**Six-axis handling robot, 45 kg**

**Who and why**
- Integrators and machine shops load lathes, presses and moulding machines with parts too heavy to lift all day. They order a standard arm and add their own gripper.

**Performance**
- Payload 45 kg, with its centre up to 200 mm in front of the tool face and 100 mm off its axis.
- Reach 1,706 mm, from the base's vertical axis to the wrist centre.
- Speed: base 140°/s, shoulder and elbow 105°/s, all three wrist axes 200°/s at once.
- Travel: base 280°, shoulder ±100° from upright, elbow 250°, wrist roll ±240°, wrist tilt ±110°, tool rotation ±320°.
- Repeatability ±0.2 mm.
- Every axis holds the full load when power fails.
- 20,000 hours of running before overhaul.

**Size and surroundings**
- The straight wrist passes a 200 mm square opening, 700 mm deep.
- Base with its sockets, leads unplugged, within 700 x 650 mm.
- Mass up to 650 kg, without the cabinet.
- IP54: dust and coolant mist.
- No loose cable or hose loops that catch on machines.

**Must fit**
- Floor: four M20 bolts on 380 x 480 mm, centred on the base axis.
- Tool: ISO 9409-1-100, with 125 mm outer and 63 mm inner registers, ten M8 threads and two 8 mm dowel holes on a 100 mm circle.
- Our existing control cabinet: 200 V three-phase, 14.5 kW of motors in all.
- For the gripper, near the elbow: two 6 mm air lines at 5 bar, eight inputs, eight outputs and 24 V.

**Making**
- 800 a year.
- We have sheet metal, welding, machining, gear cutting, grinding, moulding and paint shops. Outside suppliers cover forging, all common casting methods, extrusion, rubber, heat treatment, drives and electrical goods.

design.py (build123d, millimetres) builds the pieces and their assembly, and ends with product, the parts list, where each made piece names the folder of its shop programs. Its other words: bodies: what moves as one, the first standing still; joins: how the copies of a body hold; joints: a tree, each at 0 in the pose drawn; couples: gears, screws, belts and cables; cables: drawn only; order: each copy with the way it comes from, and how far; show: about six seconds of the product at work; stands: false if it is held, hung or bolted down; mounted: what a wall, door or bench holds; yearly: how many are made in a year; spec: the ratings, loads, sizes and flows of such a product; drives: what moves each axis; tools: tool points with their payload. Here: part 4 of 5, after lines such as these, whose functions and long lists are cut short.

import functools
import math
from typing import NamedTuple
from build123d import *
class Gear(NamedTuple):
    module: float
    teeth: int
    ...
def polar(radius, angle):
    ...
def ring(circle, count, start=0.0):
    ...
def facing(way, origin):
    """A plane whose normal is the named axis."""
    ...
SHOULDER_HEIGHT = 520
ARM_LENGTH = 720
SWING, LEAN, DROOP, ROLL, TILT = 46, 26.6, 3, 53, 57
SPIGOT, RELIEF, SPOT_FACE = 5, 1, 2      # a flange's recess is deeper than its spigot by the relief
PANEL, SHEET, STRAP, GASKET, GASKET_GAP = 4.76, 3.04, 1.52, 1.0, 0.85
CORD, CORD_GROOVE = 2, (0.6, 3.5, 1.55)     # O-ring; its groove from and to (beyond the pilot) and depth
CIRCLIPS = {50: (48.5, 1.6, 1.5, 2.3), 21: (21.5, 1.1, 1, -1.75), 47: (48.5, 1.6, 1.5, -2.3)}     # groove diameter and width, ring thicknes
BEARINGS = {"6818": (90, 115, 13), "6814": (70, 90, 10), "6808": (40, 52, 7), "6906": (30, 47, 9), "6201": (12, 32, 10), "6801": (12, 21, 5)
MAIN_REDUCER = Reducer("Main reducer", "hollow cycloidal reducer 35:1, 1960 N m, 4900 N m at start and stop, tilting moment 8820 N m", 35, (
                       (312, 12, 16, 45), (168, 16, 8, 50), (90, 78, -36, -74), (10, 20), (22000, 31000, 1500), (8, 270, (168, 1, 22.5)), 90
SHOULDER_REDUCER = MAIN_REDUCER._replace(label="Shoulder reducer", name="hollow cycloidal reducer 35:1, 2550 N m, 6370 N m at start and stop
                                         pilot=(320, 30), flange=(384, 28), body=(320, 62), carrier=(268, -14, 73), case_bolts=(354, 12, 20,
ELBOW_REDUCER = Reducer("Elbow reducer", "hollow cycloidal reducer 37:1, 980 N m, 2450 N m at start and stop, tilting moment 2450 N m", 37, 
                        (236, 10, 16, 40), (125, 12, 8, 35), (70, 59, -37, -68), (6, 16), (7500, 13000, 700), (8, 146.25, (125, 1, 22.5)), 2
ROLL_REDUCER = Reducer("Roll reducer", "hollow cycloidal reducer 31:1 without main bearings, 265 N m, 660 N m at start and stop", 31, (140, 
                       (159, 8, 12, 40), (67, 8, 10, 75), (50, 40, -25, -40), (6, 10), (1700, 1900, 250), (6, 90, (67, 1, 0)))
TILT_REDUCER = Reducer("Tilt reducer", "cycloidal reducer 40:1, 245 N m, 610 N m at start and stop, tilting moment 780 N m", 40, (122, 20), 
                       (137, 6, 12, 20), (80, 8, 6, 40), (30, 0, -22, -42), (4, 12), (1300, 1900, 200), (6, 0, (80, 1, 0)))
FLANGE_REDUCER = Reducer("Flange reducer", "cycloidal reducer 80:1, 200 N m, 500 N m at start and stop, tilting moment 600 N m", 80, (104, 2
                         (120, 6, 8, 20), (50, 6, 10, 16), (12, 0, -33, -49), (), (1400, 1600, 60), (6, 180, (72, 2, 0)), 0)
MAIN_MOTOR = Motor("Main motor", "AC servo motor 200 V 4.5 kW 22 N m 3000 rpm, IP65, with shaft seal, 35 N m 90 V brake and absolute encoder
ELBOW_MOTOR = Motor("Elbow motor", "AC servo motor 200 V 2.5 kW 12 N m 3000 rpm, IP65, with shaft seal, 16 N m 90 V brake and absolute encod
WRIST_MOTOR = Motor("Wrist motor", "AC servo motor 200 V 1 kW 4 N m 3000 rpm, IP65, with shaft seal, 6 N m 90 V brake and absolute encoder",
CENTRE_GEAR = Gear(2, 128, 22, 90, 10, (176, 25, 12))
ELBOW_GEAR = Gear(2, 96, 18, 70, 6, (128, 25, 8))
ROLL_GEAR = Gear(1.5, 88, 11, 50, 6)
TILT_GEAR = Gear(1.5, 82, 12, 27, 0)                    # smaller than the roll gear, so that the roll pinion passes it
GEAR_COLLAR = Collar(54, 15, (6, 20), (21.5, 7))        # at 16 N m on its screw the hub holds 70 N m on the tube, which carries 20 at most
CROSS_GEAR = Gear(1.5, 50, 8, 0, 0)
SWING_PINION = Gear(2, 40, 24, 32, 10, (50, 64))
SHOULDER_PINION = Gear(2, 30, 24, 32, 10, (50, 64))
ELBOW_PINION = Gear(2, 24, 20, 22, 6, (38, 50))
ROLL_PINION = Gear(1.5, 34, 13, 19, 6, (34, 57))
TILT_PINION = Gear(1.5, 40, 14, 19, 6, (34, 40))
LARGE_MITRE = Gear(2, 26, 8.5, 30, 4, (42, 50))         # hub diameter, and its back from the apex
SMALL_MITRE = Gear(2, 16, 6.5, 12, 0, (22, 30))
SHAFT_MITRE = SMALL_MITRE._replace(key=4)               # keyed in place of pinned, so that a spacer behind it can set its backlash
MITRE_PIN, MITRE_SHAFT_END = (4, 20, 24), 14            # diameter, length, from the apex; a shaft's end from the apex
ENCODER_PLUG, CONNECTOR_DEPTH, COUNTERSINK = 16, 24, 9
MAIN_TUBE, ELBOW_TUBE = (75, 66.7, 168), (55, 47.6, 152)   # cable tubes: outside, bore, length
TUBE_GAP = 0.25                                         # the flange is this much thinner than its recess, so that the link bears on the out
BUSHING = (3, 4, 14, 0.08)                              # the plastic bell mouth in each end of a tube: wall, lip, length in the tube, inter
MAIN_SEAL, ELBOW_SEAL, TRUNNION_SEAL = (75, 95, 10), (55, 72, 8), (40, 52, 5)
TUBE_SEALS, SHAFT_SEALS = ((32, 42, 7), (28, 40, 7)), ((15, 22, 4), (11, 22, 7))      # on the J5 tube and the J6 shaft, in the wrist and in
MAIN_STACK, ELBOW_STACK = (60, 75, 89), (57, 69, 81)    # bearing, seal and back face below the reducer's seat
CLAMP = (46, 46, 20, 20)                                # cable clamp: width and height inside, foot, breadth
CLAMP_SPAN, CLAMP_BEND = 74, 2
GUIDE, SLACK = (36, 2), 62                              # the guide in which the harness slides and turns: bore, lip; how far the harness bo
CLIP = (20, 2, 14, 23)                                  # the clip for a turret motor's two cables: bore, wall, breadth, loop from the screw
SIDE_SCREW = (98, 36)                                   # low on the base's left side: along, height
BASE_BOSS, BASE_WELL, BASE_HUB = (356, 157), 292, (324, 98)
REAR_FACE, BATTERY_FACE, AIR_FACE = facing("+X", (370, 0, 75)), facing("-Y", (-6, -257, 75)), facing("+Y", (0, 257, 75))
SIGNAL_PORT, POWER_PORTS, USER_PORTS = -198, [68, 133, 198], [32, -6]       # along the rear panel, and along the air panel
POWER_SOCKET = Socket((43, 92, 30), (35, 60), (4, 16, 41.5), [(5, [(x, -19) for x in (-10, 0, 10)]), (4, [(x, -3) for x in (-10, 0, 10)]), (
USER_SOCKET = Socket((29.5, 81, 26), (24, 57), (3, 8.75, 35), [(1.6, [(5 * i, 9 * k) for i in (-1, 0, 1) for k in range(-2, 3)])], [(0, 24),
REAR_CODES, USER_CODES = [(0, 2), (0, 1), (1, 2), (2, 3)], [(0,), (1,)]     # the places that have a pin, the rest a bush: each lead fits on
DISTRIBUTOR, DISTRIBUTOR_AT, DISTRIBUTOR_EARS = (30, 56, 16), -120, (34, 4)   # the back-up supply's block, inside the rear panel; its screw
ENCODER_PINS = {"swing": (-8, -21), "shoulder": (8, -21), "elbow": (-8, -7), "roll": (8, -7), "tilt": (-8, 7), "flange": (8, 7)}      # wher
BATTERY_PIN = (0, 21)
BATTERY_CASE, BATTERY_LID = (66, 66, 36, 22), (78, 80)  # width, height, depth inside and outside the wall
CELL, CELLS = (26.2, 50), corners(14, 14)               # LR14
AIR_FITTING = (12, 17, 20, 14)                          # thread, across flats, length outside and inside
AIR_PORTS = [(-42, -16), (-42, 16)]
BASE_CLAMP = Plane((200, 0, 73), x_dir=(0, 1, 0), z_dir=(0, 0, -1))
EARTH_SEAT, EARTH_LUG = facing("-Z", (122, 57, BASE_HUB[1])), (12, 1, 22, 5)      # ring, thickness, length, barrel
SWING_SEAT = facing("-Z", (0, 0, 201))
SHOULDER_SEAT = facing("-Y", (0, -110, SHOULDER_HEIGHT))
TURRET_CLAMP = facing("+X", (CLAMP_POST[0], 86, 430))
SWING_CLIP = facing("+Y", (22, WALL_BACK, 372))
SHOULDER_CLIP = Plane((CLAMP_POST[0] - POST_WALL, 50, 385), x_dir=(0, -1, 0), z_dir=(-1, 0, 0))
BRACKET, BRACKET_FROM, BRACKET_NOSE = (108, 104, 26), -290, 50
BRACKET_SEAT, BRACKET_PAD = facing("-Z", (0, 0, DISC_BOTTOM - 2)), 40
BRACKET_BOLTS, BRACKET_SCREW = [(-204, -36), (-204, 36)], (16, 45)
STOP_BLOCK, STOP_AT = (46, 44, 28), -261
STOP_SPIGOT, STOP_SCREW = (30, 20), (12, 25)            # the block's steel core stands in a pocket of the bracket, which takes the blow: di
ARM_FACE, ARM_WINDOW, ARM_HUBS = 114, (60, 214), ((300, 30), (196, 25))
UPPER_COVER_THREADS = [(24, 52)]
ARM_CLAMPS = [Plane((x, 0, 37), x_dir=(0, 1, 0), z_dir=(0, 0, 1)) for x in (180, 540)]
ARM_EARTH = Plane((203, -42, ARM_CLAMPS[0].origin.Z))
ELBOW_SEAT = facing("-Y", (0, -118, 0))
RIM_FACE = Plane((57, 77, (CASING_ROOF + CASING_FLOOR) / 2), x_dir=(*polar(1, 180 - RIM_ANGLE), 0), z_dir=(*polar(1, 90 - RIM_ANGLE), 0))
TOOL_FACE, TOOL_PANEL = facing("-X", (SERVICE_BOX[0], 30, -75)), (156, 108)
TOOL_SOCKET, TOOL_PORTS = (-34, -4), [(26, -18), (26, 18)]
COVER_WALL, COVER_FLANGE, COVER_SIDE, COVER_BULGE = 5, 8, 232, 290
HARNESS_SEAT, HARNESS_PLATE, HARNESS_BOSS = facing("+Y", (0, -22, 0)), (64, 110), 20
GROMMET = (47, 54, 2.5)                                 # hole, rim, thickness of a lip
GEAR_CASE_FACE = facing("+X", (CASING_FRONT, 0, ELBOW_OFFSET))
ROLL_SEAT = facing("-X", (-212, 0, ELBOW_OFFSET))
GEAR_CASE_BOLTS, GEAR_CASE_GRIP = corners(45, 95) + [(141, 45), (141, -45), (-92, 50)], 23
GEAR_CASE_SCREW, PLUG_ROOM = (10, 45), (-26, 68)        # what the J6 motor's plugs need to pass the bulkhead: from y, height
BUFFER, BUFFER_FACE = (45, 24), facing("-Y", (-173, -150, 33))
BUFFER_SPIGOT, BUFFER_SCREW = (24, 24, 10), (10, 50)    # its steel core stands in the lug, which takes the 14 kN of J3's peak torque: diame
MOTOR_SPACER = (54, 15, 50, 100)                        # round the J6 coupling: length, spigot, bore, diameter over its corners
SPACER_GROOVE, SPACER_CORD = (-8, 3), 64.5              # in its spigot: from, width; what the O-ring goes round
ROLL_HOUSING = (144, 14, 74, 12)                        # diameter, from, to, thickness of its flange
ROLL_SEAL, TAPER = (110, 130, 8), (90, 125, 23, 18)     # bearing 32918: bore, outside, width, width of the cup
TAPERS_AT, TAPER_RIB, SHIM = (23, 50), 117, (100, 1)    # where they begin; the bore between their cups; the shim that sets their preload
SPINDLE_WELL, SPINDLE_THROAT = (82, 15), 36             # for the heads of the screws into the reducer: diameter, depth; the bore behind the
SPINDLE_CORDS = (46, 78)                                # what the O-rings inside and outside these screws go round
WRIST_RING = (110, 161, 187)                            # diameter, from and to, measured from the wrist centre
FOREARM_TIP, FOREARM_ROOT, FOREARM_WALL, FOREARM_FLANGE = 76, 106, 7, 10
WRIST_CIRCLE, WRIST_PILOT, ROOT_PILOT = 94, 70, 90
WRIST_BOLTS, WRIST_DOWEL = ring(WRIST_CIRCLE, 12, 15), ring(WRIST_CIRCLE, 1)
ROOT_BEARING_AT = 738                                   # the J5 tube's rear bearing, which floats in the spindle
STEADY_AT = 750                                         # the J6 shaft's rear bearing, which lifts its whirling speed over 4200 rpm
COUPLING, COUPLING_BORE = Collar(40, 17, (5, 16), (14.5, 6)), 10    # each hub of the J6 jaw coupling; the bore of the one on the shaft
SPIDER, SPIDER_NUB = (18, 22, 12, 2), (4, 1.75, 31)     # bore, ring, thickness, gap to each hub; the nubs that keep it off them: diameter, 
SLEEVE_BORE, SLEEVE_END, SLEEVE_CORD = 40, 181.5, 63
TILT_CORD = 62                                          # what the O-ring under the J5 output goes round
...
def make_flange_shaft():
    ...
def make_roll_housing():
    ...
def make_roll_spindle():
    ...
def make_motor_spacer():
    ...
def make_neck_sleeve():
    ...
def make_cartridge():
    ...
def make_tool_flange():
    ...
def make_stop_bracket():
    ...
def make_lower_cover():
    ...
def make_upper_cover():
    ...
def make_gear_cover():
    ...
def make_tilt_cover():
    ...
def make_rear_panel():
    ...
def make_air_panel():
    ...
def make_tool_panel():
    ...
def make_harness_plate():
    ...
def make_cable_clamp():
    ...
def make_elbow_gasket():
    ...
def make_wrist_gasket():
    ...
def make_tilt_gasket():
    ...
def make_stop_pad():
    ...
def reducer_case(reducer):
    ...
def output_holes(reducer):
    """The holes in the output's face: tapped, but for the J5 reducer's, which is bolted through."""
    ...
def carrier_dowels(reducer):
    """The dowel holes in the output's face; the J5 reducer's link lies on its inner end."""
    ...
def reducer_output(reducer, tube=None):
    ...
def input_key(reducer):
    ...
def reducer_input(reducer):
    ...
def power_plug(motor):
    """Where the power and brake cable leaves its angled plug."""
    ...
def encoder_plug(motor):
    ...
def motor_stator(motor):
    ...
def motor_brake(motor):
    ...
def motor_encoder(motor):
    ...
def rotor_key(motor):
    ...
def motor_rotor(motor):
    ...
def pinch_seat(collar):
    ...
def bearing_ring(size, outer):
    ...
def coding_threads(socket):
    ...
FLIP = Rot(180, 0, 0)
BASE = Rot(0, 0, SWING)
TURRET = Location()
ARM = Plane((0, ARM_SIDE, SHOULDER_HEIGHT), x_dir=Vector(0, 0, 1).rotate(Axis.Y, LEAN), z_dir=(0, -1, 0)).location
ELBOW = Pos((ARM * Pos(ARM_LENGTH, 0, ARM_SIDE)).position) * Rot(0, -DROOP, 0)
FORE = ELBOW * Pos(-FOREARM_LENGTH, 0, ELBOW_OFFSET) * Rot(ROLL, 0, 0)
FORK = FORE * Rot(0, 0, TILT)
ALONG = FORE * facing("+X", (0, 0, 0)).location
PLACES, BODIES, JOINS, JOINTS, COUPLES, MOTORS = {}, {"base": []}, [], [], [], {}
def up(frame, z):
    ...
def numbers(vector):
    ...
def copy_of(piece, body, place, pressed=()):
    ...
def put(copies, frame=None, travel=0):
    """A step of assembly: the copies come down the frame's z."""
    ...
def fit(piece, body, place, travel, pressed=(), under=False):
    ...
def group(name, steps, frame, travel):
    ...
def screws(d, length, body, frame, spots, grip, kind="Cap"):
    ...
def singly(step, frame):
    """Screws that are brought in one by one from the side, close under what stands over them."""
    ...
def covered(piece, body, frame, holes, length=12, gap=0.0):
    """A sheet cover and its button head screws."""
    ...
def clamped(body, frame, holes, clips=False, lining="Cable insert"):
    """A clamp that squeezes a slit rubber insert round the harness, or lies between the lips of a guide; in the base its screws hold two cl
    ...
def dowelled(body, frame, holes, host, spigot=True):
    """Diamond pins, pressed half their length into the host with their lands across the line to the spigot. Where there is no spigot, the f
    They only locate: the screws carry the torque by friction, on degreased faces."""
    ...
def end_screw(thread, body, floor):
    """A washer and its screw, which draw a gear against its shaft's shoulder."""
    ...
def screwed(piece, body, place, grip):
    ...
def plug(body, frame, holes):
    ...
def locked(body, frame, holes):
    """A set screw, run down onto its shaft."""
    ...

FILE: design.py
def retained(body, frame, size, z, under=False):
    """A circlip, against the far side of its groove if it comes from under the frame."""
    _, width, thickness, _ = CIRCLIPS[size]
    return fit(f"Circlip {size}", body, up(frame, z + (width - thickness) * under), 30, under=under)


def cord(pilot, body, face, travel=30):
    """An O-ring in the groove of a face; the frame's z goes into the metal."""
    return fit(f"O-ring {pilot + CORD:g}", body, up(face, CORD_GROOVE[2] - CORD / 2), travel, under=True)


def nipple(body, frame, holes):
    return fit("Grease nipple", body, frame * holes.plane.location * Pos(*holes.spots[0]), 20)


def sealed(size, body, place, host, travel=40):
    """A lip seal, pressed into its host from its open side."""
    return fit(f"Lip seal {size[0]}", body, place, travel, [host])


def pinched(piece, collar, body, place, on, under=False):
    """A collar or hub that is slid on and drawn tight by its screw."""
    steps = [fit(piece, body, place, 40, under=under), screws(*collar.screw, body, place * pinch_seat(collar).location, [(0, 0)], 0)]
    JOINS.append([*steps[0]["put"], on, "clamp"])
    return steps


def coded(face, socket, ports, codes):
    """The coding pins and bushes of a row of connectors."""
    floor = coding_threads(socket).plane.origin.Z + PANEL
    return put([copy_of("Coding pin" if k in code else "Coding bush", "base", face * Pos(x + u, v, floor)) for x, code in zip(ports, codes) for k, (u, v) in enumerate(socket.keys)], face, 30)


def keyed(body, frame, d, key, z):
    return fit(f"Key {key[0]}x{key[1]}", body, frame * key_seat(d, key, z).location, 12)


def bearing(size, place, housing, shaft_body, under=False, travel=80):
    """A ball bearing. The housing is a pair of copy and body; the outer ring is pressed into that copy, and floats if there is none."""
    rings = [copy_of(f"Bearing {size} outer ring", housing[1], place, [housing[0]] if housing[0] else ()), copy_of(f"Bearing {size} inner ring", shaft_body, place)]
    return put(rings, place * FLIP if under else place, travel), rings[1]


def hinge(name, on, frame, moves=None, **more):
    JOINTS.append({"name": name, "type": "hinge", "on": on, "moves": moves or name, "at": numbers(frame.position), "axis": numbers(Plane(frame).z_dir), **more})


def bearing_toward(frame, other):
    """The angle at which the other wheel lies, seen from this one."""
    spot = (frame.inverse() * up(other, 10)).position
    return math.degrees(math.atan2(spot.Y, spot.X))


def opposed(frame, other):
    return Plane(frame).z_dir.dot(Plane(other).z_dir) < -0.5


def meshed(frame, gear, other, other_gear):
    """The frame, turned until its wheel's teeth stand in the gaps of the other's."""
    share = bearing_toward(other, frame) * other_gear.teeth / 360 % 1
    return frame * Rot(0, 0, bearing_toward(frame, other) + (0.5 + (-share if opposed(frame, other) else share)) * 360 / gear.teeth)


class Wheel(NamedTuple):
    joint: str
    copy: str
    frame: Location
    gear: Gear


def couple(follower, driver, share=1.0):
    ratio = share * driver.gear.teeth / follower.gear.teeth * (1 if opposed(follower.frame, driver.frame) else -1)
    COUPLES.append({"follows": follower.joint, "drive": driver.joint, "ratio": ratio, "between": [follower.copy, driver.copy]})


def reducer_unit(axis, reducer, case, output, spin, carrier):
    """A reducer with its O-ring, its output's dowels and its outlet plug. Case and output are pairs of body and frame; the input turns on the carrier."""
    parts = [copy_of(f"{reducer.label} {part}", *where) for part, where in (("case", case), ("output", output), ("input", (f"{axis} input", spin)))]
    hinge(f"{axis} input", carrier, spin)
    COUPLES.append({"follows": f"{axis} input", "drive": axis, "ratio": reducer.ratio, "between": [parts[2], parts[1]], "unit": True})
    steps = [put(parts), cord(reducer.pilot[0], *case, 90), dowelled(*output, carrier_dowels(reducer), parts[1])]
    return steps + ([plug(*case, case_outlet(reducer))] if reducer.outlet else []), parts


def case_screws(reducer, body, seat):
    _, thread, _, length = reducer.case_bolts
    return screws(thread, length, body, seat, case_threads(Plane.XY, reducer).spots, case_grip(reducer))


def output_screws(reducer, body, output, grip, kind="Cap"):
    _, thread, _, length = reducer.out_bolts
    return screws(thread, length, body, up(output, reducer.carrier[2]), output_holes(reducer)[0].spots, grip, kind)


def main_joint(axis, reducer, housing, seat, link, output):
    """Seal, dowel, and the hollow reducer with its centre gear, bearing and lined cable tube, in their order."""
    small = reducer is ELBOW_REDUCER
    gear, stack, seal, size, tube = (ELBOW_GEAR, ELBOW_STACK, ELBOW_SEAL, "6814", ELBOW_TUBE) if small else (CENTRE_GEAR, MAIN_STACK, MAIN_SEAL, "6818", MAIN_TUBE)
    body, turning, place, kind = housing[1], f"{axis} input", up(seat, reducer.shaft[2]) * FLIP, "Elbow" if small else "Main"
    unit, (_, carrier, sleeve) = reducer_unit(axis, reducer, (body, seat), (link, output), seat, body)
    unit += [keyed(turning, seat, *input_key(reducer)), fit("Elbow gear" if small else "Centre gear", turning, place, 50, [sleeve])]
    wheel = Wheel(turning, unit[-1]["put"][0], seat, gear)
    rings, inner = bearing(size, up(seat, -stack[0] - BEARINGS[size][2]), housing, turning, under=True)
    JOINS.append([inner, sleeve, "press"])
    mouth = up(output, reducer.carrier[2] - TUBE_GAP)
    lining = fit(f"{kind} tube", link, mouth * FLIP, 200, [carrier], under=True)
    unit += [rings, lining, *[fit(f"{kind} bushing", link, end, 30, lining["put"]) for end in (mouth, up(mouth, -tube[2]) * FLIP)]]
    steps = [sealed(seal, body, up(seat, -stack[1] - seal[2]), housing[0], 120), dowelled(body, seat, case_dowel(Plane.XY, reducer), housing[0]),
             *group(f"{axis} reducer", unit, seat, 150), case_screws(reducer, body, seat)]
    return steps, wheel


def motor_unit(axis, motor, body, pad, turning, spin):
    parts = [copy_of(f"{motor.label} {part}", body, pad) for part in ("stator", "brake", "encoder")] + [copy_of(f"{motor.label} rotor", turning, spin)]
    MOTORS[axis] = motor, pad, body, [parts[0], parts[-1]]
    return [put(parts), cord(motor.pilot[0], body, pad, 90), keyed(turning, spin, *rotor_key(motor))]


def motor_screws(motor, body, pad):
    circle, thread, length = motor.bolts
    return screws(thread, length, body, pad, ring(circle, 4, 45), motor.flange[1])


def servo(axis, motor, gear, body, pad, wheel, aside=None):
    """A motor with its keyed pinion, eased into mesh and screwed down."""
    turning, spin, (_, shoulder, _, thread) = f"{axis} rotor", meshed(pad, gear, wheel.frame, wheel.gear), motor.shaft
    hub = up(spin, -shoulder) * FLIP
    unit = motor_unit(axis, motor, body, pad, turning, spin) + [fit(f"{axis.capitalize()} pinion", turning, hub, 70)]
    hinge(turning, body, spin)
    couple(Wheel(turning, unit[-1]["put"][0], spin, gear), wheel)
    unit += end_screw(thread, turning, up(hub, pinion_seat(motor)[0]))
    return motor_steps(axis, unit, pad, aside) + [motor_screws(motor, body, pad)]


def motor_steps(axis, unit, pad, aside=None):
    if not aside:
        return group(f"{axis} motor", unit, pad, 110)
    return [{"group": f"{axis} motor", "steps": unit}, {"put": [f"@{axis} motor"], "path": [numbers(Plane(pad).z_dir * 123), aside]}]


def pinned_mitre(body, frame, shaft):
    """A small mitre gear and its cross pin; the frame is at the cone's apex."""
    gear = copy_of("Small mitre gear", body, frame)
    pin = fit("Cross pin", body, frame * facing("+X", (-MITRE_PIN[1] / 2, 0, MITRE_PIN[2])).location, 30, [shaft])
    return [put([gear], frame * FLIP, 30), pin], Wheel(body, gear, frame, SMALL_MITRE)


def cross_shaft(body, frame, seat):
    """A cartridge with its two bearings, cross gear and mitre gear, screwed into the fork. The gear is pressed into the upper bearing while a tube reaches that one's
    inner ring through the throat. The lower bearing follows under a sleeve that bears on both its rings, with the gear on the anvil and the cartridge in a collet."""
    housing = copy_of("Cartridge", "fork", frame), "fork"
    upper, upper_ring = bearing("6201", up(frame, CARTRIDGE_TOP - BEARINGS["6201"][2]), housing, body)
    lower, lower_ring = bearing("6201", up(frame, CARTRIDGE[1]), housing, body, under=True)
    gear = copy_of("Cross gear", body, frame, [upper_ring, lower_ring])
    steps, wheel = pinned_mitre(body, frame, gear)
    hinge(body, "fork", up(frame, WRIST_TOP.origin.Z))
    seal = fit(f"O-ring {CARTRIDGE_CORD + CORD:g}", "fork", up(frame, CARTRIDGE_GROOVE[0] + CARTRIDGE_GROOVE[1] / 2), 30, under=True)
    steps = group(body, [put([housing[0]]), seal, upper, put([gear], frame, 70), lower, *steps], frame, 90)
    return steps + [screws(*CARTRIDGE_SCREW, "fork", FORK * seat.location, CARTRIDGE_SCREWS, CARTRIDGE[3], "Countersunk") | {"travel": 30}], housing[0], Wheel(body, gear, frame, CROSS_GEAR), wheel


def air_ports(body, face, spots):
    return [put([copy_of("Air fitting", body, face * Pos(*spot, PANEL)) for spot in spots], face, 30), put([copy_of("Fitting nut", body, face * Pos(*spot) * FLIP) for spot in spots], face * FLIP, 25)]


def panel(piece, body, frame, holes, fittings):
    """A panel that is fitted out on the bench and then screwed on."""
    face = frame * holes.plane.location
    return [*group(piece.lower(), [put([copy_of(piece, body, face)]), *fittings], face, 60), screws(6, 12, body, face, holes.spots, PANEL, "Button")]


def build_base():
    steps = [put([copy_of("Base", "base", BASE)]), *clamped("base", BASE, BASE_CUTS["clamp"], clips=True), *screwed("Earth lug", "base", BASE * EARTH_SEAT.location, EARTH_LUG[1]),
             screws(6, 8, "base", BASE * BASE_LEFT.location, [SIDE_SCREW], 0, "Button")]
    rear, side, battery = (BASE * face.location for face in (REAR_FACE, AIR_FACE, BATTERY_FACE))
    plugs = [put([copy_of("Connector" if x in POWER_PORTS else "Signal connector", "base", rear * Pos(x, 0, PANEL)) for x in (SIGNAL_PORT, *POWER_PORTS)], rear, 40),
             screws(POWER_SOCKET.screws[0], 8, "base", rear, REAR_PANEL_THREADS, PANEL + 4) | {"travel": 40}, coded(rear, POWER_SOCKET, (SIGNAL_PORT, *POWER_PORTS), REAR_CODES),
             fit("Distributor", "base", rear * Pos(DISTRIBUTOR_AT, 0), 20, under=True), screws(4, 8, "base", rear * FLIP, DISTRIBUTOR_THREADS, DISTRIBUTOR_EARS[1]) | {"travel": 25}]
    services = [*air_ports("base", side, AIR_PORTS), put([copy_of("User connector", "base", side * Pos(x, 0, PANEL)) for x in USER_PORTS], side, 40),
                screws(USER_SOCKET.screws[0], 8, "base", side, AIR_PANEL_THREADS, PANEL + 4) | {"travel": 40}, coded(side, USER_SOCKET, USER_PORTS, USER_CODES)]
    lid = battery * LID_THREADS.plane.location
    return steps, [*panel("Rear panel", "base", BASE, BASE_CUTS["rear"], plugs), *panel("Air panel", "base", BASE, BASE_CUTS["air"], services),
                   *covered("Battery box", "base", BASE, BASE_CUTS["battery"]), put([copy_of("Cell", "base", lid * Pos(*spot, -CELL[1])) for spot in CELLS], lid, 60),
                   fit("Battery lid", "base", lid, 20), screws(4, 12, "base", lid, LID_THREADS.spots, 4)]


def build_turret():
    housing = copy_of("Turret", "turret", TURRET), "turret"
    swing_output, shoulder_output = BASE * SWING_SEAT.location, up(ARM, SPIGOT - SHOULDER_REDUCER.carrier[2])
    swing, swing_wheel = main_joint("swing", MAIN_REDUCER, housing, SWING_SEAT.location, "base", swing_output)
    shoulder, shoulder_wheel = main_joint("shoulder", SHOULDER_REDUCER, housing, SHOULDER_SEAT.location, "arm", shoulder_output)
    bracket = Pos(BRACKET_FROM, 0, BRACKET_SEAT.origin.Z - BRACKET[2])
    stop = [put([copy_of("Stop bracket", "turret", bracket)]), fit("Stop block", "turret", bracket * Pos(STOP_AT - BRACKET_FROM, 0), 30, under=True),
            screws(*STOP_SCREW, "turret", bracket, BRACKET_CUTS["block"].spots, BRACKET[2])]
    bench = [put([housing[0]]), *swing, *shoulder, *group("swing stop", stop, FLIP, 40), screws(*BRACKET_SCREW, "turret", BRACKET_SEAT.location, BRACKET_BOLTS, BRACKET[2]), *clamped("turret", TURRET, TURRET_CUTS["clamp"]),
             nipple("turret", TURRET, TURRET_CUTS["swing_grease"]), nipple("turret", TURRET, TURRET_CUTS["shoulder_grease"]), *[fit("Bumper", "turret", seat.location, 20) for seat in BUMPER_SEATS],
             plug("turret", TURRET, TURRET_CUTS["swing_vent"]), plug("turret", TURRET, TURRET_CUTS["shoulder_vent"]),
             *screwed("Cable clip", "turret", SWING_CLIP.location, CLIP[1]), *screwed("Cable clip", "turret", SHOULDER_CLIP.location, CLIP[1]),
             screws(10, 12, "turret", TURRET_CUTS["blanks"].plane.location, TURRET_CUTS["blanks"].spots, 0)]
    earth = Plane(ARM * ARM_EARTH.location)
    lug = {"put": [copy_of("Earth lug", "arm", earth.location)], "path": [numbers(earth.z_dir * 5), numbers(earth.x_dir * -25), numbers(earth.z_dir * 100)]}
    return [*group("turret", bench, TURRET, 120), output_screws(MAIN_REDUCER, "base", swing_output, BASE_SEAT.origin.Z - SPIGOT - BASE_CUTS["bolts"].plane.origin.Z),
            *servo("swing", MAIN_MOTOR, SWING_PINION, "turret", SWING_PAD.location * Rot(0, 0, 180), swing_wheel),
            *servo("shoulder", MAIN_MOTOR, SHOULDER_PINION, "turret", SHOULDER_PAD.location * Rot(0, 0, 90), shoulder_wheel),
            fit("Lower arm", "arm", ARM, 80), output_screws(SHOULDER_REDUCER, "arm", shoulder_output, ARM_HUBS[0][1] - SPOT_FACE - SPIGOT) | {"travel": 150},
            lug, screws(6, 12, "arm", earth.location, [(0, 0)], EARTH_LUG[1]) | {"travel": 100}, *clamped("arm", ARM, ARM_CUTS["lower_clamp"]), *clamped("arm", ARM, ARM_CUTS["upper_clamp"], lining="Cable guide")]

def build_roll(spin):
    """The J4 unit: the spindle in its two bearings, and the reducer, whose ten screws draw them to the preload that the shim sets."""
    still, turning, seat = ELBOW * ROLL_SEAT.offset(SEAT_DEPTH).location * FLIP, up(ALONG, ROOT_FACE), ELBOW * ROLL_SEAT.location
    housing, spindle, output = copy_of("Roll housing", "elbow", still), copy_of("Roll spindle", "forearm", turning), up(turning, SEAT_DEPTH) * FLIP
    tapers = []
    for place in (up(turning, TAPERS_AT[0]), up(turning, TAPERS_AT[1] + TAPER[2]) * FLIP):
        tapers.append(put([copy_of("Taper cup", "elbow", place, [housing]), copy_of("Taper cone", "forearm", place, [spindle])], place * FLIP, 60))
    unit, parts = reducer_unit("roll", ROLL_REDUCER, ("elbow", seat), ("forearm", output), spin, "elbow")
    # The wheel slides onto its key by hand, so no press loads the input's bearing. Its circlip holds it, and anaerobic retaining compound (grease-proof, 150 C) keeps the seat from fretting.
    gear = copy_of("Roll gear", "roll input", up(spin, ROLL_REDUCER.shaft[2]) * FLIP)
    JOINS.append([gear, parts[2], "glue"])
    unit += [cord(ROLL_REDUCER.body[0], "elbow", up(still, ROLL_HOUSING[2])), *[cord(pilot, "forearm", up(turning, SPINDLE_END)) for pilot in SPINDLE_CORDS],
             keyed("roll input", spin, *input_key(ROLL_REDUCER)), put([gear], ALONG, 30), retained("roll input", spin, *ROLL_CLIP, under=True)]
    steps = [put([housing]), plug("elbow", still, HOUSING_CUTS["outlet"]), tapers[0], fit(f"Lip seal {ROLL_SEAL[0]}", "elbow", up(still, ROLL_HOUSING[1]), 20, [housing], under=True), put([spindle], turning * FLIP, 90), tapers[1],
             fit("Shim", "forearm", up(turning, TAPERS_AT[1] + TAPER[2]), 20), sealed(TUBE_SEALS[1], "forearm", up(turning, SPINDLE_END - TUBE_SEALS[1][2]), spindle),
             dowelled("elbow", still, HOUSING_CUTS["dowel"], housing), *group("roll reducer", unit, turning, 40), output_screws(ROLL_REDUCER, "forearm", output, SPINDLE_END - SPINDLE_WELL[1]) | {"travel": 100},
             cord(ROOT_PILOT, "forearm", turning), dowelled("forearm", turning, SPINDLE_CUTS["root_dowel"], spindle)]
    return steps, Wheel("roll input", gear, spin, ROLL_GEAR)


def build_wrist():
    """Wrist, forearm, drive shafts and the J4 unit, as they go into the gear case together."""
    housing, sleeve = copy_of("Wrist housing", "forearm", FORE), copy_of("Neck sleeve", "forearm", ALONG)
    JOINS.append([sleeve, housing, "press"])
    tilt_seat, flange_seat, second = FORE * TILT_SEAT.location, FORK * FLANGE_SEAT.location, FORK * Pos(0, 0, -GEAR_BOX_Z[1]) * CARTRIDGE_SEATS[1].location
    tube, shaft = meshed(ALONG, LARGE_MITRE, FORE * FLIP, LARGE_MITRE), meshed(ALONG, SMALL_MITRE, FORK, SMALL_MITRE)
    # The two shafts, in the sleeve that carries their front ends. All that is pressed on the J6 shaft goes on here, while both its ends can be backed up.
    front, front_ring = bearing("6906", up(tube, LARGE_MITRE.hub[1]), (sleeve, "forearm"), "tilt shaft", under=True)
    outer, inner = copy_of("Tilt shaft", "tilt shaft", tube, [front_ring]), copy_of("Flange shaft", "flange shaft", shaft)
    rear, rear_ring = bearing("6906", up(tube, ROOT_BEARING_AT), (None, "forearm"), "tilt shaft", travel=120)
    JOINS.append([rear_ring, outer, "press"])
    tube_mitre = Wheel("tilt shaft", copy_of("Large mitre gear", "tilt shaft", tube, [outer]), tube, LARGE_MITRE)
    shaft_mitre = Wheel("flange shaft", copy_of("Shaft mitre gear", "flange shaft", shaft), shaft, SHAFT_MITRE)
    hinge("tilt shaft", "forearm", up(tube, LARGE_MITRE.hub[1] + 6))
    hinge("flange shaft", "elbow", up(shaft, MOTOR_FACE))
    pair = [bearing("6801", up(shaft, z), (outer, "tilt shaft"), "flange shaft", under=True) for z in THRUST_PAIR[1::-1]]
    steady, steady_ring = bearing("6801", up(shaft, STEADY_AT), (None, "tilt shaft"), "flange shaft", travel=120)
    JOINS.extend([inner_ring, inner, "press"] for inner_ring in (pair[0][1], pair[1][1], steady_ring))
    tube_key, shaft_key = ({"put": keyed(body, frame, *seat)["put"], "path": [numbers(Plane(frame).x_dir * 3), numbers(Plane(frame).z_dir * -30)]}
                           for body, frame, seat in (("tilt shaft", tube, TILT_SHAFT_KEY), ("flange shaft", shaft, FLANGE_SHAFT_KEY)))
    spindle = [put([inner]), pair[0][0], pair[1][0], fit("Spacer", "flange shaft", up(shaft, SHAFT_MITRE.hub[1]), 40, under=True)]
    shafts = [put([sleeve]), sealed(TUBE_SEALS[0], "forearm", up(ALONG, SLEEVE_SEAL_END) * FLIP, sleeve), front, retained("forearm", ALONG, *SLEEVE_CLIP, under=True),
              *group("tube", [put([outer]), rear], ALONG, 160), tube_key, put([tube_mitre.copy], ALONG * FLIP, 40), locked("tilt shaft", tube, MITRE_THREAD),
              *group("inner shaft", spindle, ALONG * FLIP, FLANGE_SHAFT_ENDS[1]), retained("tilt shaft", tube, *THRUST_CLIP, under=True), steady,
              sealed(SHAFT_SEALS[0], "tilt shaft", up(tube, TILT_SHAFT_ENDS[0] + SHAFT_SEALS[0][2]) * FLIP, outer), sealed(SHAFT_SEALS[1], "tilt shaft", up(tube, TILT_SHAFT_ENDS[1] - SHAFT_SEALS[1][2]), outer),
              shaft_key, put([shaft_mitre.copy], ALONG * FLIP, 30),
              *end_screw(SHAFT_END_THREAD.d, "flange shaft", up(shaft, mitre_floor(SHAFT_MITRE)[1]) * FLIP)]
    trunnion, trunnion_ring = bearing("6808", up(FORE, WRIST_TOP.origin.Z - TRUNNION_SEAT), (housing, "forearm"), "fork")
    steps = [put([housing]), trunnion, fit(f"Lip seal {TRUNNION_SEAL[0]}", "forearm", FORE * WRIST_TOP.location * FLIP, 20, [housing], under=True),
             plug("forearm", FORE, WRIST_CUTS["inlet"]), plug("forearm", FORE, WRIST_CUTS["outlet"]), dowelled("forearm", FORE, WRIST_CUTS["ring_dowel"], housing), *group("shafts", shafts, ALONG, 200),
             cord(SLEEVE_CORD, "forearm", up(ALONG, WRIST_RING[2] - SPIGOT) * FLIP, FLANGE_SHAFT_ENDS[1])]
    for seat in STOP_PAD_SEATS:
        steps.append(fit("Stop pad", "forearm", FORE * seat.location, 30))
        JOINS.append([*steps[-1]["put"], housing, "glue"])
    # The fork, with the J6 reducer and the tool flange
    fork = copy_of("Wrist fork", "fork", FORK)
    second_steps, _, second_gear, second_mitre = cross_shaft("second cross", second, CARTRIDGE_SEATS[1])
    apex = meshed(FORK * facing("-X", (-CROSS_DISTANCE, 0, 0)).location, SMALL_MITRE, second, SMALL_MITRE)
    unit, parts = reducer_unit("flange", FLANGE_REDUCER, ("fork", flange_seat), ("flange", flange_seat), up(apex, -FLANGE_SEAT.origin.X - CROSS_DISTANCE), "fork")
    pinning, input_mitre = pinned_mitre("flange input", apex, parts[2])
    steps += group("fork", [put([fork]), *[plug("fork", FORK, FORK_CUTS[name]) for name in ("inlet", "outlet", "cross_inlet", "cross_outlet")],
                            *[dowelled("fork", FORK, FORK_CUTS[name], fork) for name in ("tilt_dowel", "flange_dowel")], *second_steps,
                            *group("flange reducer", unit + pinning, flange_seat, 80), case_screws(FLANGE_REDUCER, "fork", flange_seat),
                            fit("Tool flange", "flange", up(flange_seat, FLANGE_REDUCER.carrier[2] - SPIGOT), 30), output_screws(FLANGE_REDUCER, "flange", flange_seat, TOOL_FLANGE[1] - TOOL_FLANGE_CUTS["bolt_seats"].depth - SPIGOT) | {"travel": 40}], flange_seat, 200)
    # The J5 reducer on one side of the fork, the trunnion on the other
    unit, parts = reducer_unit("tilt", TILT_REDUCER, ("fork", FORK * TILT_SEAT.location), ("forearm", tilt_seat), tilt_seat, "fork")
    unit += [keyed("tilt input", tilt_seat, *input_key(TILT_REDUCER)), fit("Large mitre gear", "tilt input", FORE * FLIP, 50, [parts[2]], under=True)]
    first_steps, cartridge, first_gear, first_mitre = cross_shaft("first cross", FORK, CARTRIDGE_SEATS[0])
    JOINS.append([trunnion_ring, cartridge, "press"])
    couple(tube_mitre, Wheel("tilt input", unit[-1]["put"][0], tilt_seat, LARGE_MITRE), 1 - 1 / TILT_REDUCER.ratio)     # the fork takes the input back by one turn
    unit += [locked("tilt input", FORE * FLIP, MITRE_THREAD), cord(TILT_CORD, "forearm", up(tilt_seat, TILT_REDUCER.carrier[1]), 50)]
    for follower, driver in ((second_mitre, input_mitre), (first_gear, second_gear), (shaft_mitre, first_mitre)):
        couple(follower, driver)
    steps += [*group("tilt reducer", unit, tilt_seat, 90), output_screws(TILT_REDUCER, "forearm", tilt_seat, -TILT_REDUCER.out_bolts[1]) | {"travel": 70}, case_screws(TILT_REDUCER, "fork", FORK * TILT_SEAT.location) | {"travel": 40},
              *first_steps, fit("Wrist gasket", "fork", up(FORK, GEAR_BOX_Z[2]), 20), *covered("Gear cover", "fork", FORK, FORK_CUTS["cover"], gap=GASKET_GAP),
              fit("Tilt gasket", "fork", FORK * FORK_CUTS["tilt_cover"].plane.location, 20), *covered("Tilt cover", "fork", FORK, FORK_CUTS["tilt_cover"], gap=GASKET_GAP),
              screws(6, 8, "fork", FORK * FORK_CUTS["tilt_cover"].plane.location, TILT_COVER_THREADS, GASKET_GAP + SHEET, "Button")]
    # The forearm over the shafts, then the J4 unit, and the J5 gear and the coupling on their rear ends. Both are clamped: nothing is pressed here.
    unit, roll_gear = build_roll(up(tube, ROOT_FACE + SEAT_DEPTH) * FLIP)
    tilt_gear, root = copy_of("Tilt gear", "tilt shaft", up(tube, TILT_GEAR_AT)), up(ALONG, ROOT_FACE) * FLIP
    JOINS.append([tilt_gear, outer, "clamp"])
    steps += [fit("Forearm", "forearm", up(ALONG, WRIST_RING[2]), FLANGE_SHAFT_ENDS[1]), *singly(screws(6, 20, "forearm", up(ALONG, WRIST_RING[2]), WRIST_BOLTS, FOREARM_FLANGE, "Washer"), ALONG),
              *group("roll unit", unit, ALONG, 200), *singly(screws(6, 20, "forearm", root, ROOT_BOLTS, FOREARM_FLANGE, "Washer"), ALONG), put([tilt_gear], ALONG, 60),
              *pinched("Gear collar", GEAR_COLLAR, "tilt shaft", up(tube, TILT_SHAFT_ENDS[1] - GEAR_COLLAR.width), tilt_gear),
              *pinched("Coupling", COUPLING, "flange shaft", up(shaft, COUPLING_AT), inner), fit("Spider", "flange shaft", up(shaft, FLANGE_SHAFT_ENDS[1] + SPIDER_NUB[1]), 30)]
    return steps, roll_gear, Wheel("tilt shaft", tilt_gear, tube, TILT_GEAR), shaft


def build_elbow():
    housing = copy_of("Elbow casing", "elbow", ELBOW), "elbow"
    output, face, tools = ARM * Pos(ARM_LENGTH, 0, SPIGOT - ELBOW_REDUCER.carrier[2]), ELBOW * CASING_CUTS["gear_case"].plane.location, ELBOW * TOOL_FACE.location
    joint, wheel = main_joint("elbow", ELBOW_REDUCER, housing, ELBOW * ELBOW_SEAT.location, "arm", output)
    wrist, roll_gear, tilt_gear, shaft = build_wrist()
    gear_case, aside, pad = copy_of("Gear case", "elbow", ELBOW), [0, 320, 0], ELBOW * GEAR_CASE_FACE.location * Rot(0, 0, 90)
    socket = [fit("Tool socket", "elbow", tools * Pos(*TOOL_SOCKET, PANEL), 40), screws(4, 8, "elbow", tools, TOOL_PANEL_THREADS, PANEL + 3), *air_ports("elbow", tools, TOOL_PORTS)]
    buffer, guide = ELBOW * BUFFER_FACE.location, ELBOW * HARNESS_SEAT.location
    # On the bench the gear case goes over the gears. The J6 motor follows with the coupling's jaws in sight, and all go through the bulkhead together.
    nose, motor_pad = ELBOW * ROLL_SEAT.location, up(pad, MOTOR_SPACER[0])
    case = [put([gear_case]), nipple("elbow", ELBOW, GEAR_CASE_CUTS["grease"]), dowelled("elbow", ELBOW, GEAR_CASE_CUTS["nose_dowel"], gear_case)]
    motor = motor_unit("flange", WRIST_MOTOR, "elbow", motor_pad, "flange shaft", up(shaft, MOTOR_FACE + MOTOR_SPACER[0]))
    motor += [*pinched("Motor hub", COUPLING, "flange shaft", up(shaft, FLANGE_MOTOR_END + COUPLING.width) * FLIP * Rot(0, 0, 180), MOTORS["flange"][3][1]),
              fit("Motor spacer", "elbow", pad, 70, under=True), fit(f"O-ring {SPACER_CORD + CORD:g}", "elbow", up(pad, SPACER_GROOVE[0] + SPACER_GROOVE[1] / 2), 30, under=True)]
    wrist += [*group("gear case", case, pad, 130), *singly(case_screws(ROLL_REDUCER, "elbow", nose), nose), *group("flange motor", motor, pad, 60),
              screws(WRIST_MOTOR.bolts[1], WRIST_MOTOR.bolts[2] + MOTOR_SPACER[0], "elbow", motor_pad, SPACER_BOLTS.spots, WRIST_MOTOR.flange[1])]
    service = CASING_CUTS["service"]
    bench = [put([housing[0]]), *joint, nipple("elbow", ELBOW, CASING_CUTS["grease"]), screws(6, 8, "elbow", ELBOW * service.plane.location, service.spots, 0, "Button"),
             *group("harness plate", [put([copy_of("Harness plate", "elbow", guide)]), fit("Grommet", "elbow", guide, 15)], guide, 60), screws(6, 12, "elbow", guide, HARNESS_SCREWS, SHEET),
             *servo("elbow", ELBOW_MOTOR, ELBOW_PINION, "elbow", ELBOW * ELBOW_PAD.location * Rot(0, 0, 180), wheel),
             dowelled("elbow", ELBOW, CASING_CUTS["dowels"], housing[0], spigot=False), *panel("Tool panel", "elbow", ELBOW, CASING_CUTS["panel"], socket)]
    wrist += [fit("Buffer", "elbow", buffer, 40), screws(*BUFFER_SCREW, "elbow", buffer, [(0, 0)], BUFFER_SPIGOT[2]) | {"travel": 70}]
    rim = ELBOW * RIM_FACE.location
    return [*group("elbow", bench, ARM * FLIP, 80), output_screws(ELBOW_REDUCER, "arm", output, ARM_HUBS[1][1] - SPOT_FACE - SPIGOT) | {"travel": 150},
            *group("forearm", wrist, nose, 290), *singly(screws(*GEAR_CASE_SCREW, "elbow", face, GEAR_CASE_HEADS, GEAR_CASE_GRIP, "Washer") | {"travel": 120}, face),
            *servo("roll", WRIST_MOTOR, ROLL_PINION, "elbow", ELBOW * ROLL_PAD.location, roll_gear, aside), *servo("tilt", WRIST_MOTOR, TILT_PINION, "elbow", ELBOW * TILT_PAD.location, tilt_gear, aside),
            fit("Elbow gasket", "elbow", rim, 320), fit("Elbow cover", "elbow", up(rim, GASKET_GAP), 320), screws(6, 20, "elbow", up(rim, GASKET_GAP), RIM_SCREWS, COVER_FLANGE)]


def build_arm_covers():
    top = ARM * ARM_TOPS[1].location
    return [*covered("Lower cover", "arm", ARM, ARM_CUTS["lower_cover"]), *covered("Upper cover", "arm", ARM, ARM_CUTS["upper_cover"]), screws(6, 8, "arm", top, UPPER_COVER_THREADS, SHEET, "Button")]


# The gearing is 112, 149, 148, 80, 80 and 80 to 1. No figure is more than the motor gives at an efficiency of 0.8, or than the reducer bears.
# With the arm stretched, the controller holds J1 to 3900 N m, to spare the J3 bearings.
# The controller ends each range; the stops of J1, J2, J3 and J5 stand 2, 5, 3 and 1 degrees beyond.
AXES = [("swing", "base", "turret", up(TURRET, BASE_BOSS[1]), (SWING - 160, SWING + 160), 1900, 4900, 160),
        ("shoulder", "turret", "arm", up(SHOULDER_SEAT.location, 4) * FLIP, (-130 - LEAN, 130 - LEAN), 2550, 4900, 120),
        ("elbow", "arm", "elbow", up(ELBOW * ELBOW_SEAT.location, 4) * FLIP, (-30, 248), 980, 2450, 120),
        ("roll", "elbow", "forearm", up(ELBOW * ROLL_SEAT.location, 4) * FLIP, (90 - ROLL - 270, 90 - ROLL + 270), 250, 660, 225),
        ("tilt", "forearm", "fork", FORE, (-125 - TILT, 125 - TILT), 245, 610, 225),
        ("flange", "fork", "flange", FORK * FLANGE_SEAT.location, (-360, 360), 200, 500, 225)]
for name, on, moves, frame, travel, *_ in AXES:
    hinge(name, on, frame, moves, range=list(travel))
base_first, base_last = build_base()
ORDER = [*base_first, *build_turret(), *build_elbow(), *build_arm_covers(), *base_last]


# The harness
def at(body, frame, point, way):
    return body, (frame * Pos(point)).position, ((frame * Pos(way)).position - frame.position).normalized()


def twisted(axis, stations):
    """The free length across a joint."""
    joint = next(joint for joint in JOINTS if joint["name"] == axis)
    along = max((way.dot(Vector(joint["axis"])) for _, _, way in stations), key=abs)
    return [(*station, -along * sum(joint["range"]) / 2 / len(stations)) for station in stations]


def strand(route, slot):
    """One cable of the bundle. It keeps its slot, given in the base as (across, up), and turns with the bundle's twist."""
    stations, last, offset = [], route[0][2], (BASE * Pos(0, *slot)).position
    for body, point, way, *twist in route:
        offset -= (last + way) * way.dot(offset) / (1 + last.dot(way))
        offset = offset.rotate(Axis((0, 0, 0), way), sum(twist))
        stations.append((body, point + offset, way))
        last = way
    return stations


def through_clip(body, frame, d, way):
    """The two ends of a clip's loop, in which a power and an encoder cable lie side by side."""
    bore, wall, breadth, reach = CLIP
    beside = math.copysign((bore - d) / 2 - 0.4, way[0] * (d - 10))
    return [at(body, frame, (reach + beside, end * way[1] * breadth / 2, bore / 2 + wall), (0, way[1], 0)) for end in (-1, 1)]


def plugged(axis, outlet):
    motor, pad, body, _ = MOTORS[axis]
    return at(body, pad * outlet(motor).location, (0, 0, 0), (0, 0, -1))


def behind(face, spot, way=-1):
    """The back shell of a connector in the base."""
    return at("base", BASE * face.location, (*spot, PANEL - CONNECTOR_DEPTH), (0, 0, way))


def on_distributor(spot, way):
    return at("base", BASE * REAR_FACE.location, (DISTRIBUTOR_AT + spot[0], spot[1], -DISTRIBUTOR[2]), (0, 0, way))


def from_connector(port, pin, across):
    """From a connector in the rear panel to the middle of the base."""
    y = port + pin[0]
    stations = [behind(REAR_FACE, (y, pin[1]))]
    if abs(y - across) > 100:
        stations.append(at("base", BASE, (292, (y + across) / 2, 62 + pin[1] / 2), (0, across - y, 0)))
    return stations

def from_side(start, lane):
    """From the air panel, under a rib, to the rear of the base's clamp."""
    return [start, *[at("base", BASE, *p) for p in (((85, 160 + lane, 36), (1, -0.3, -0.1)), ((200, 130 + lane, 30), (1, -0.3, 0)), ((272 + lane, 55, 36), (0, -1, 0.1)))]]


def on_lug(body, frame):
    return at(body, frame, (EARTH_LUG[2], 0, (EARTH_LUG[1] + EARTH_LUG[3]) / 2), (-1, 0, 0))


def cable(d, finish, stations):
    return {"d": d, "finish": finish, "through": [[body, numbers(point), numbers(way)] for body, point, way in stations]}


def harness():
    """The bundle is gripped in the base, on the turret, low in the lower arm and in the elbow. Between these it has 560, 520 and 760 of free length."""
    low, tube_end, ends = BASE_CLAMP.origin.Z - CLAMP[1] / 2, SWING_SEAT.origin.Z - MAIN_REDUCER.carrier[2] + MAIN_TUBE[2] + BUSHING[1], (-CLAMP[3] / 2, CLAMP[3] / 2)
    (_, post_y, post_z), (lower, upper) = TURRET_CLAMP.origin, [pad.origin + (0, 0, CLAMP[1] / 2) for pad in ARM_CLAMPS]
    base = [at("base", BASE, (BASE_CLAMP.origin.X - end, 0, low), (-1, 0, 0)) for end in ends]
    post = [at("turret", TURRET, (0, post_y, post_z + end), (0, 0, 1)) for end in ends]
    arm = [at("arm", ARM, lower + (end, 0, 0), (1, 0, 0)) for end in ends]
    rise = [at("base", BASE, (60, 0, low), (-1, 0, 0)), at("base", BASE, (0, 0, low + 60), (0, 0, 1)), at("turret", TURRET, (0, 0, tube_end), (0, 0, 1))]
    across = [at("turret", TURRET, (0, -5, SHOULDER_HEIGHT), (0, -1, 0)), at("arm", ARM, (0, 0, 8), (0, 0, 1)), at("arm", ARM, (62, 0, 70), (1, 0, 0))]
    climb = [at("arm", ARM, (lower + upper) / 2 + (0, SLACK, 0), (1, 0, 0)), at("arm", ARM, upper, (1, 0, 0)), at("arm", ARM, (ARM_LENGTH - 62, 0, 70), (1, 0, 0)), at("arm", ARM, (ARM_LENGTH, 0, 8), (0, 0, -1)),
             at("elbow", ELBOW * HARNESS_SEAT.location, (0, 0, SHEET + GROMMET[2]), (0, 0, 1))]
    to_arm = base + twisted("swing", rise + post[:1]) + post[1:] + twisted("shoulder", across + arm[:1]) + arm[1:]
    trunk, cables = to_arm + twisted("elbow", climb), []
    for axis, side, port, clip, lie in (("swing", -1, POWER_PORTS[0], SWING_CLIP, (1, -1)), ("shoulder", 1, POWER_PORTS[1], SHOULDER_CLIP, (-1, 1))):
        lower_clip = BASE * BASE_CLAMP.location * Pos(side * CLAMP_SPAN / 2, 0, STRAP) * Rot(0, 0, 90 - 90 * side)
        for d, finish, outlet, slot, source in ((12, "black rubber", power_plug, (21 * side, 0), (port, (0, -19))), (7, "grey rubber", encoder_plug, (16.5 * side, -9), (SIGNAL_PORT, ENCODER_PINS[axis]))):
            stations = from_connector(*source, side * (CLAMP_SPAN / 2 + CLIP[3])) + through_clip("base", lower_clip, d, (-1, -side)) + strand(rise, slot) + through_clip("turret", clip.location, d, lie)
            cables.append(cable(d, finish, stations + [at("turret", TURRET, *p) for p in TURRET_WAYS[axis, d]] + [plugged(axis, outlet)]))
    for axis, d, outlet, slot, port, pin, way in ELBOW_LEADS:
        stations = from_connector(port, pin, polar(*slot)[0]) + strand(trunk, polar(*slot)) + [at("elbow", ELBOW, *p) for p in way]
        cables.append(cable(d, "black rubber" if outlet is power_plug else "grey rubber", stations + [plugged(axis, outlet)]))
    inlets = [at("base", BASE * AIR_FACE.location, (*spot, PANEL - AIR_FITTING[3]), (0, 0, -1)) for spot in AIR_PORTS] + [behind(AIR_FACE, (USER_PORTS[0], 14))]
    outlets = [(*spot, PANEL - AIR_FITTING[3]) for spot in TOOL_PORTS] + [(*TOOL_SOCKET, PANEL - CONNECTOR_DEPTH)]
    for inlet, outlet, (d, finish, slot, lane, way) in zip(inlets, outlets, TOOL_LINES):
        stations = from_side(inlet, lane) + strand(trunk, polar(*slot)) + [at("elbow", ELBOW, *way)]
        cables.append(cable(d, finish, stations + [at("elbow", ELBOW * TOOL_FACE.location, outlet, (0, 0, 1))]))
    first, second = USER_PORTS
    link = [behind(AIR_FACE, (first, -14)), at("base", BASE * AIR_FACE.location, ((first + second) / 2, -14, PANEL - CONNECTOR_DEPTH - (first - second) / 2), (-1, 0, 0)), behind(AIR_FACE, (second, -14), 1)]
    battery = [at("base", BASE * BATTERY_FACE.location, (0, 0, -BATTERY_CASE[2]), (0, 0, -1)), at("base", BASE, (80, -160, 35), (1, 0, 0)), at("base", BASE, (230, -145, 35), (1, 0.2, 0)), on_distributor(BATTERY_PIN, 1)]
    for x, y in ENCODER_PINS.values():
        turn_at = at("base", BASE * REAR_FACE.location, ((DISTRIBUTOR_AT + SIGNAL_PORT) / 2, y, x - 50), (-1, 0, 0))
        cables.append(cable(3, "red rubber", [on_distributor((-x, y), -1), turn_at, behind(REAR_FACE, (SIGNAL_PORT + x, y), 1)]))
    base_earth = [behind(REAR_FACE, (POWER_PORTS[0] - 6, 24)), on_lug("base", BASE * EARTH_SEAT.location)]
    arm_earth = from_connector(POWER_PORTS[0], (6, 24), 0) + strand(to_arm, polar(*EARTH_SLOT)) + [at("arm", ARM, (255, -22, 50), (0, -1, -0.4)), on_lug("arm", ARM * ARM_EARTH.location)]
    return cables + [cable(6, "grey rubber", link), cable(5, "grey rubber", battery), cable(4, "green rubber", base_earth), cable(4, "green rubber", arm_earth)]


# Ways from the turret's clips to its motors, and from the J3 tube to what the elbow holds: points and directions.
# The twelve lines of the bundle lie close against each other; a slot is a radius and an angle.
TURRET_WAYS = {("swing", 12): [((53, 23, 425), (0.1, 1, 0.3))], ("swing", 7): [((48, 0, 450), (0.1, 0.4, 1)), ((48, 30, 580), (0, 0.1, 1))],
               ("shoulder", 12): [((-58, 90, 555), (0, 1, 0.3))], ("shoulder", 7): [((-80, 110, 515), (0, 1, 0.1)), ((-58, 280, 530), (0, 1, 0.2))]}
ELBOW_LEADS = [("elbow", 10, power_plug, (3.5, 67), POWER_PORTS[0], (0, 0), []),
               ("elbow", 7, encoder_plug, (11, 231), SIGNAL_PORT, ENCODER_PINS["elbow"], [((-8, 140, -30), (0, 1, -0.2))]),
               ("roll", 8, power_plug, (10.5, 348), POWER_PORTS[1], (0, 0), [((0, 120, 8), (0, 1, 0)), ((52, 190, 42), (1, 0, 0.15)), ((82, 162, 49), (0, -1, 0.1)), ((52, 134, 54), (-1, 0, 0))]),
               ("tilt", 8, power_plug, (10.5, 190), POWER_PORTS[2], (0, -19), [((-12, 120, 4), (0, 1, 0)), ((20, 192, 90), (0.8, 0, 1)), ((92, 160, 136), (0, -1, 0))]),
               ("flange", 8, power_plug, (10.5, 145), POWER_PORTS[2], (0, 0), [((52, 28, 42), (1, 0, 0.1)), ((130, 20, 50), (1, 0, 0.1)), ((176, 14, 104), (0, 0, 1)), ((130, 10, 158), (-1, 0, 0))]),
               ("roll", 7, encoder_plug, (11, 105), SIGNAL_PORT, ENCODER_PINS["roll"], [((12, 120, 16), (0, 1, 0)), ((75, 192, 58), (1, 0, 0.2)), ((115, 158, 76), (0, -1, 0))]),
               ("tilt", 7, encoder_plug, (11, 29), SIGNAL_PORT, ENCODER_PINS["tilt"], [((-22, 120, 10), (0, 1, 0)), ((45, 192, 112), (1, 0, 0.8)), ((118, 158, 154), (0, -1, 0.2))]),
               ("flange", 7, encoder_plug, (5, 260), SIGNAL_PORT, ENCODER_PINS["flange"], [((52, 18, 44), (1, 0, 0.1)), ((130, 0, 52), (1, 0, 0.1)), ((178, -12, 104), (0, 0, 1))])]
TOOL_LINES = [(6, "blue rubber", (11.5, 71), -9, ((-35, 50, -40), (-1, 0.2, -0.5))), (6, "blue rubber", (11.5, 267), -2, ((-35, 50, -65), (-1, 0.2, -0.7))),
              (8, "grey rubber", (10.5, 303), 7, ((-45, 34, -35), (-1, 0, -0.6)))]
EARTH_SLOT = (4.5, 190)


def copies(name, piece):
    return [place * piece for place in PLACES[name]]


if __name__ == "__main__":
    assembly = Compound(children=[
        *copies("Base", make_base()),  # Base
        *copies("Cable clamp", make_cable_clamp()),  # Cable clamp
        *copies("Rear panel", make_rear_panel()),  # Rear panel
        *copies("Air panel", make_air_panel()),  # Air panel
        *copies("Turret", make_turret()),  # Turret
        *copies("Centre gear", make_centre_gear()),  # Centre gear
        *copies("Main tube", make_main_tube()),  # Main tube
        *copies("Stop bracket", make_stop_bracket()),  # Stop bracket
        *copies("Swing pinion", make_swing_pinion()),  # Swing pinion
        *copies("Shoulder pinion", make_shoulder_pinion()),  # Shoulder pinion
        *copies("Lower arm", make_lower_arm()),  # Lower arm
        *copies("Elbow casing", make_elbow_casing()),  # Elbow casing
        *copies("Elbow gear", make_elbow_gear()),  # Elbow gear
        *copies("Elbow tube", make_elbow_tube()),  # Elbow tube
        *copies("Wrist housing", make_wrist_housing()),  # Wrist housing
        *copies("Neck sleeve", make_neck_sleeve()),  # Neck sleeve
        *copies("Tilt shaft", make_tilt_shaft()),  # Tilt shaft
        *copies("Flange shaft", make_flange_shaft()),  # Flange shaft
        *copies("Stop pad", make_stop_pad()),  # Stop pad
        *copies("Wrist fork", make_wrist_fork()),  # Wrist fork
        *copies("Cartridge", make_cartridge()),  # Cartridge
        *copies("Cross gear", make_cross_gear()),  # Cross gear
        *copies("Tool flange", make_tool_flange()),  # Tool flange
        *copies("Wrist gasket", make_wrist_gasket()),  # Wrist gasket
        *copies("Gear cover", make_gear_cover()),  # Gear cover
        *copies("Tilt gasket", make_tilt_gasket()),  # Tilt gasket
        *copies("Tilt cover", make_tilt_cover()),  # Tilt cover
        *copies("Roll gear", make_roll_gear()),  # Roll gear
        *copies("Tilt gear", make_tilt_gear()),  # Tilt gear
        *copies("Forearm", make_forearm()),  # Forearm
        *copies("Gear case", make_gear_case()),  # Gear case
        *copies("Roll housing", make_roll_housing()),  # Roll housing
        *copies("Roll spindle", make_roll_spindle()),  # Roll spindle
        *copies("Motor spacer", make_motor_spacer()),  # Motor spacer
        *copies("Harness plate", make_harness_plate()),  # Harness plate
        *copies("Elbow pinion", make_elbow_pinion()),  # Elbow pinion
        *copies("Tool panel", make_tool_panel()),  # Tool panel
        *copies("Roll pinion", make_roll_pinion()),  # Roll pinion
        *copies("Tilt pinion", make_tilt_pinion()),  # Tilt pinion
        *copies("Elbow gasket", make_elbow_gasket()),  # Elbow gasket
        *copies("Elbow cover", make_elbow_cover()),  # Elbow cover
        *copies("Lower cover", make_lower_cover()),  # Lower cover
        *copies("Upper cover", make_upper_cover()),  # Upper cover
        *copies("Elbow motor stator", motor_stator(ELBOW_MOTOR)),  # Elbow motor stator
        *copies("Elbow motor brake", motor_brake(ELBOW_MOTOR)),  # Elbow motor brake
        *copies("Elbow motor encoder", motor_encoder(ELBOW_MOTOR)),  # Elbow motor encoder
        *copies("Elbow motor rotor", motor_rotor(ELBOW_MOTOR)),  # Elbow motor rotor
        *copies("Main motor stator", motor_stator(MAIN_MOTOR)),  # Main motor stator
        *copies("Main motor brake", motor_brake(MAIN_MOTOR)),  # Main motor brake
        *copies("Main motor encoder", motor_encoder(MAIN_MOTOR)),  # Main motor encoder
        *copies("Main motor rotor", motor_rotor(MAIN_MOTOR)),  # Main motor rotor
        *copies("Wrist motor stator", motor_stator(WRIST_MOTOR)),  # Wrist motor stator
        *copies("Wrist motor brake", motor_brake(WRIST_MOTOR)),  # Wrist motor brake
        *copies("Wrist motor encoder", motor_encoder(WRIST_MOTOR)),  # Wrist motor encoder
        *copies("Wrist motor rotor", motor_rotor(WRIST_MOTOR)),  # Wrist motor rotor
        *copies("Elbow reducer case", reducer_case(ELBOW_REDUCER)),  # Elbow reducer case
        *copies("Elbow reducer output", reducer_output(ELBOW_REDUCER, ELBOW_TUBE)),  # Elbow reducer output
        *copies("Elbow reducer input", reducer_input(ELBOW_REDUCER)),  # Elbow reducer input
        *copies("Flange reducer case", reducer_case(FLANGE_REDUCER)),  # Flange reducer case
        *copies("Flange reducer output", reducer_output(FLANGE_REDUCER)),  # Flange reducer output
        *copies("Flange reducer input", reducer_input(FLANGE_REDUCER)),  # Flange reducer input
        *copies("Main reducer case", reducer_case(MAIN_REDUCER)),  # Main reducer case
        *copies("Main reducer output", reducer_output(MAIN_REDUCER, MAIN_TUBE)),  # Main reducer output
        *copies("Main reducer input", reducer_input(MAIN_REDUCER)),  # Main reducer input
        *copies("Roll reducer case", reducer_case(ROLL_REDUCER)),  # Roll reducer case
        *copies("Roll reducer output", reducer_output(ROLL_REDUCER)),  # Roll reducer output
        *copies("Roll reducer input", reducer_input(ROLL_REDUCER)),  # Roll reducer input
        *copies("Shoulder reducer case", reducer_case(SHOULDER_REDUCER)),  # Shoulder reducer case
        *copies("Shoulder reducer output", reducer_output(SHOULDER_REDUCER, MAIN_TUBE)),  # Shoulder reducer output
        *copies("Shoulder reducer input", reducer_input(SHOULDER_REDUCER)),  # Shoulder reducer input
        *copies("Tilt reducer case", reducer_case(TILT_REDUCER)),  # Tilt reducer case
        *copies("Tilt reducer output", reducer_output(TILT_REDUCER)),  # Tilt reducer output
        *copies("Tilt reducer input", reducer_input(TILT_REDUCER)),  # Tilt reducer input
        *copies("Bearing 6201 outer ring", bearing_ring("6201", outer=True)),  # Bearing 6201 outer ring
        *copies("Bearing 6201 inner ring", bearing_ring("6201", outer=False)),  # Bearing 6201 inner ring
        *copies("Bearing 6801 outer ring", bearing_ring("6801", outer=True)),  # Bearing 6801 outer ring
        *copies("Bearing 6801 inner ring", bearing_ring("6801", outer=False)),  # Bearing 6801 inner ring
        *copies("Bearing 6808 outer ring", bearing_ring("6808", outer=True)),  # Bearing 6808 outer ring
        *copies("Bearing 6808 inner ring", bearing_ring("6808", outer=False)),  # Bearing 6808 inner ring
        *copies("Bearing 6814 outer ring", bearing_ring("6814", outer=True)),  # Bearing 6814 outer ring
        *copies("Bearing 6814 inner ring", bearing_ring("6814", outer=False)),  # Bearing 6814 inner ring
        *copies("Bearing 6818 outer ring", bearing_ring("6818", outer=True)),  # Bearing 6818 outer ring
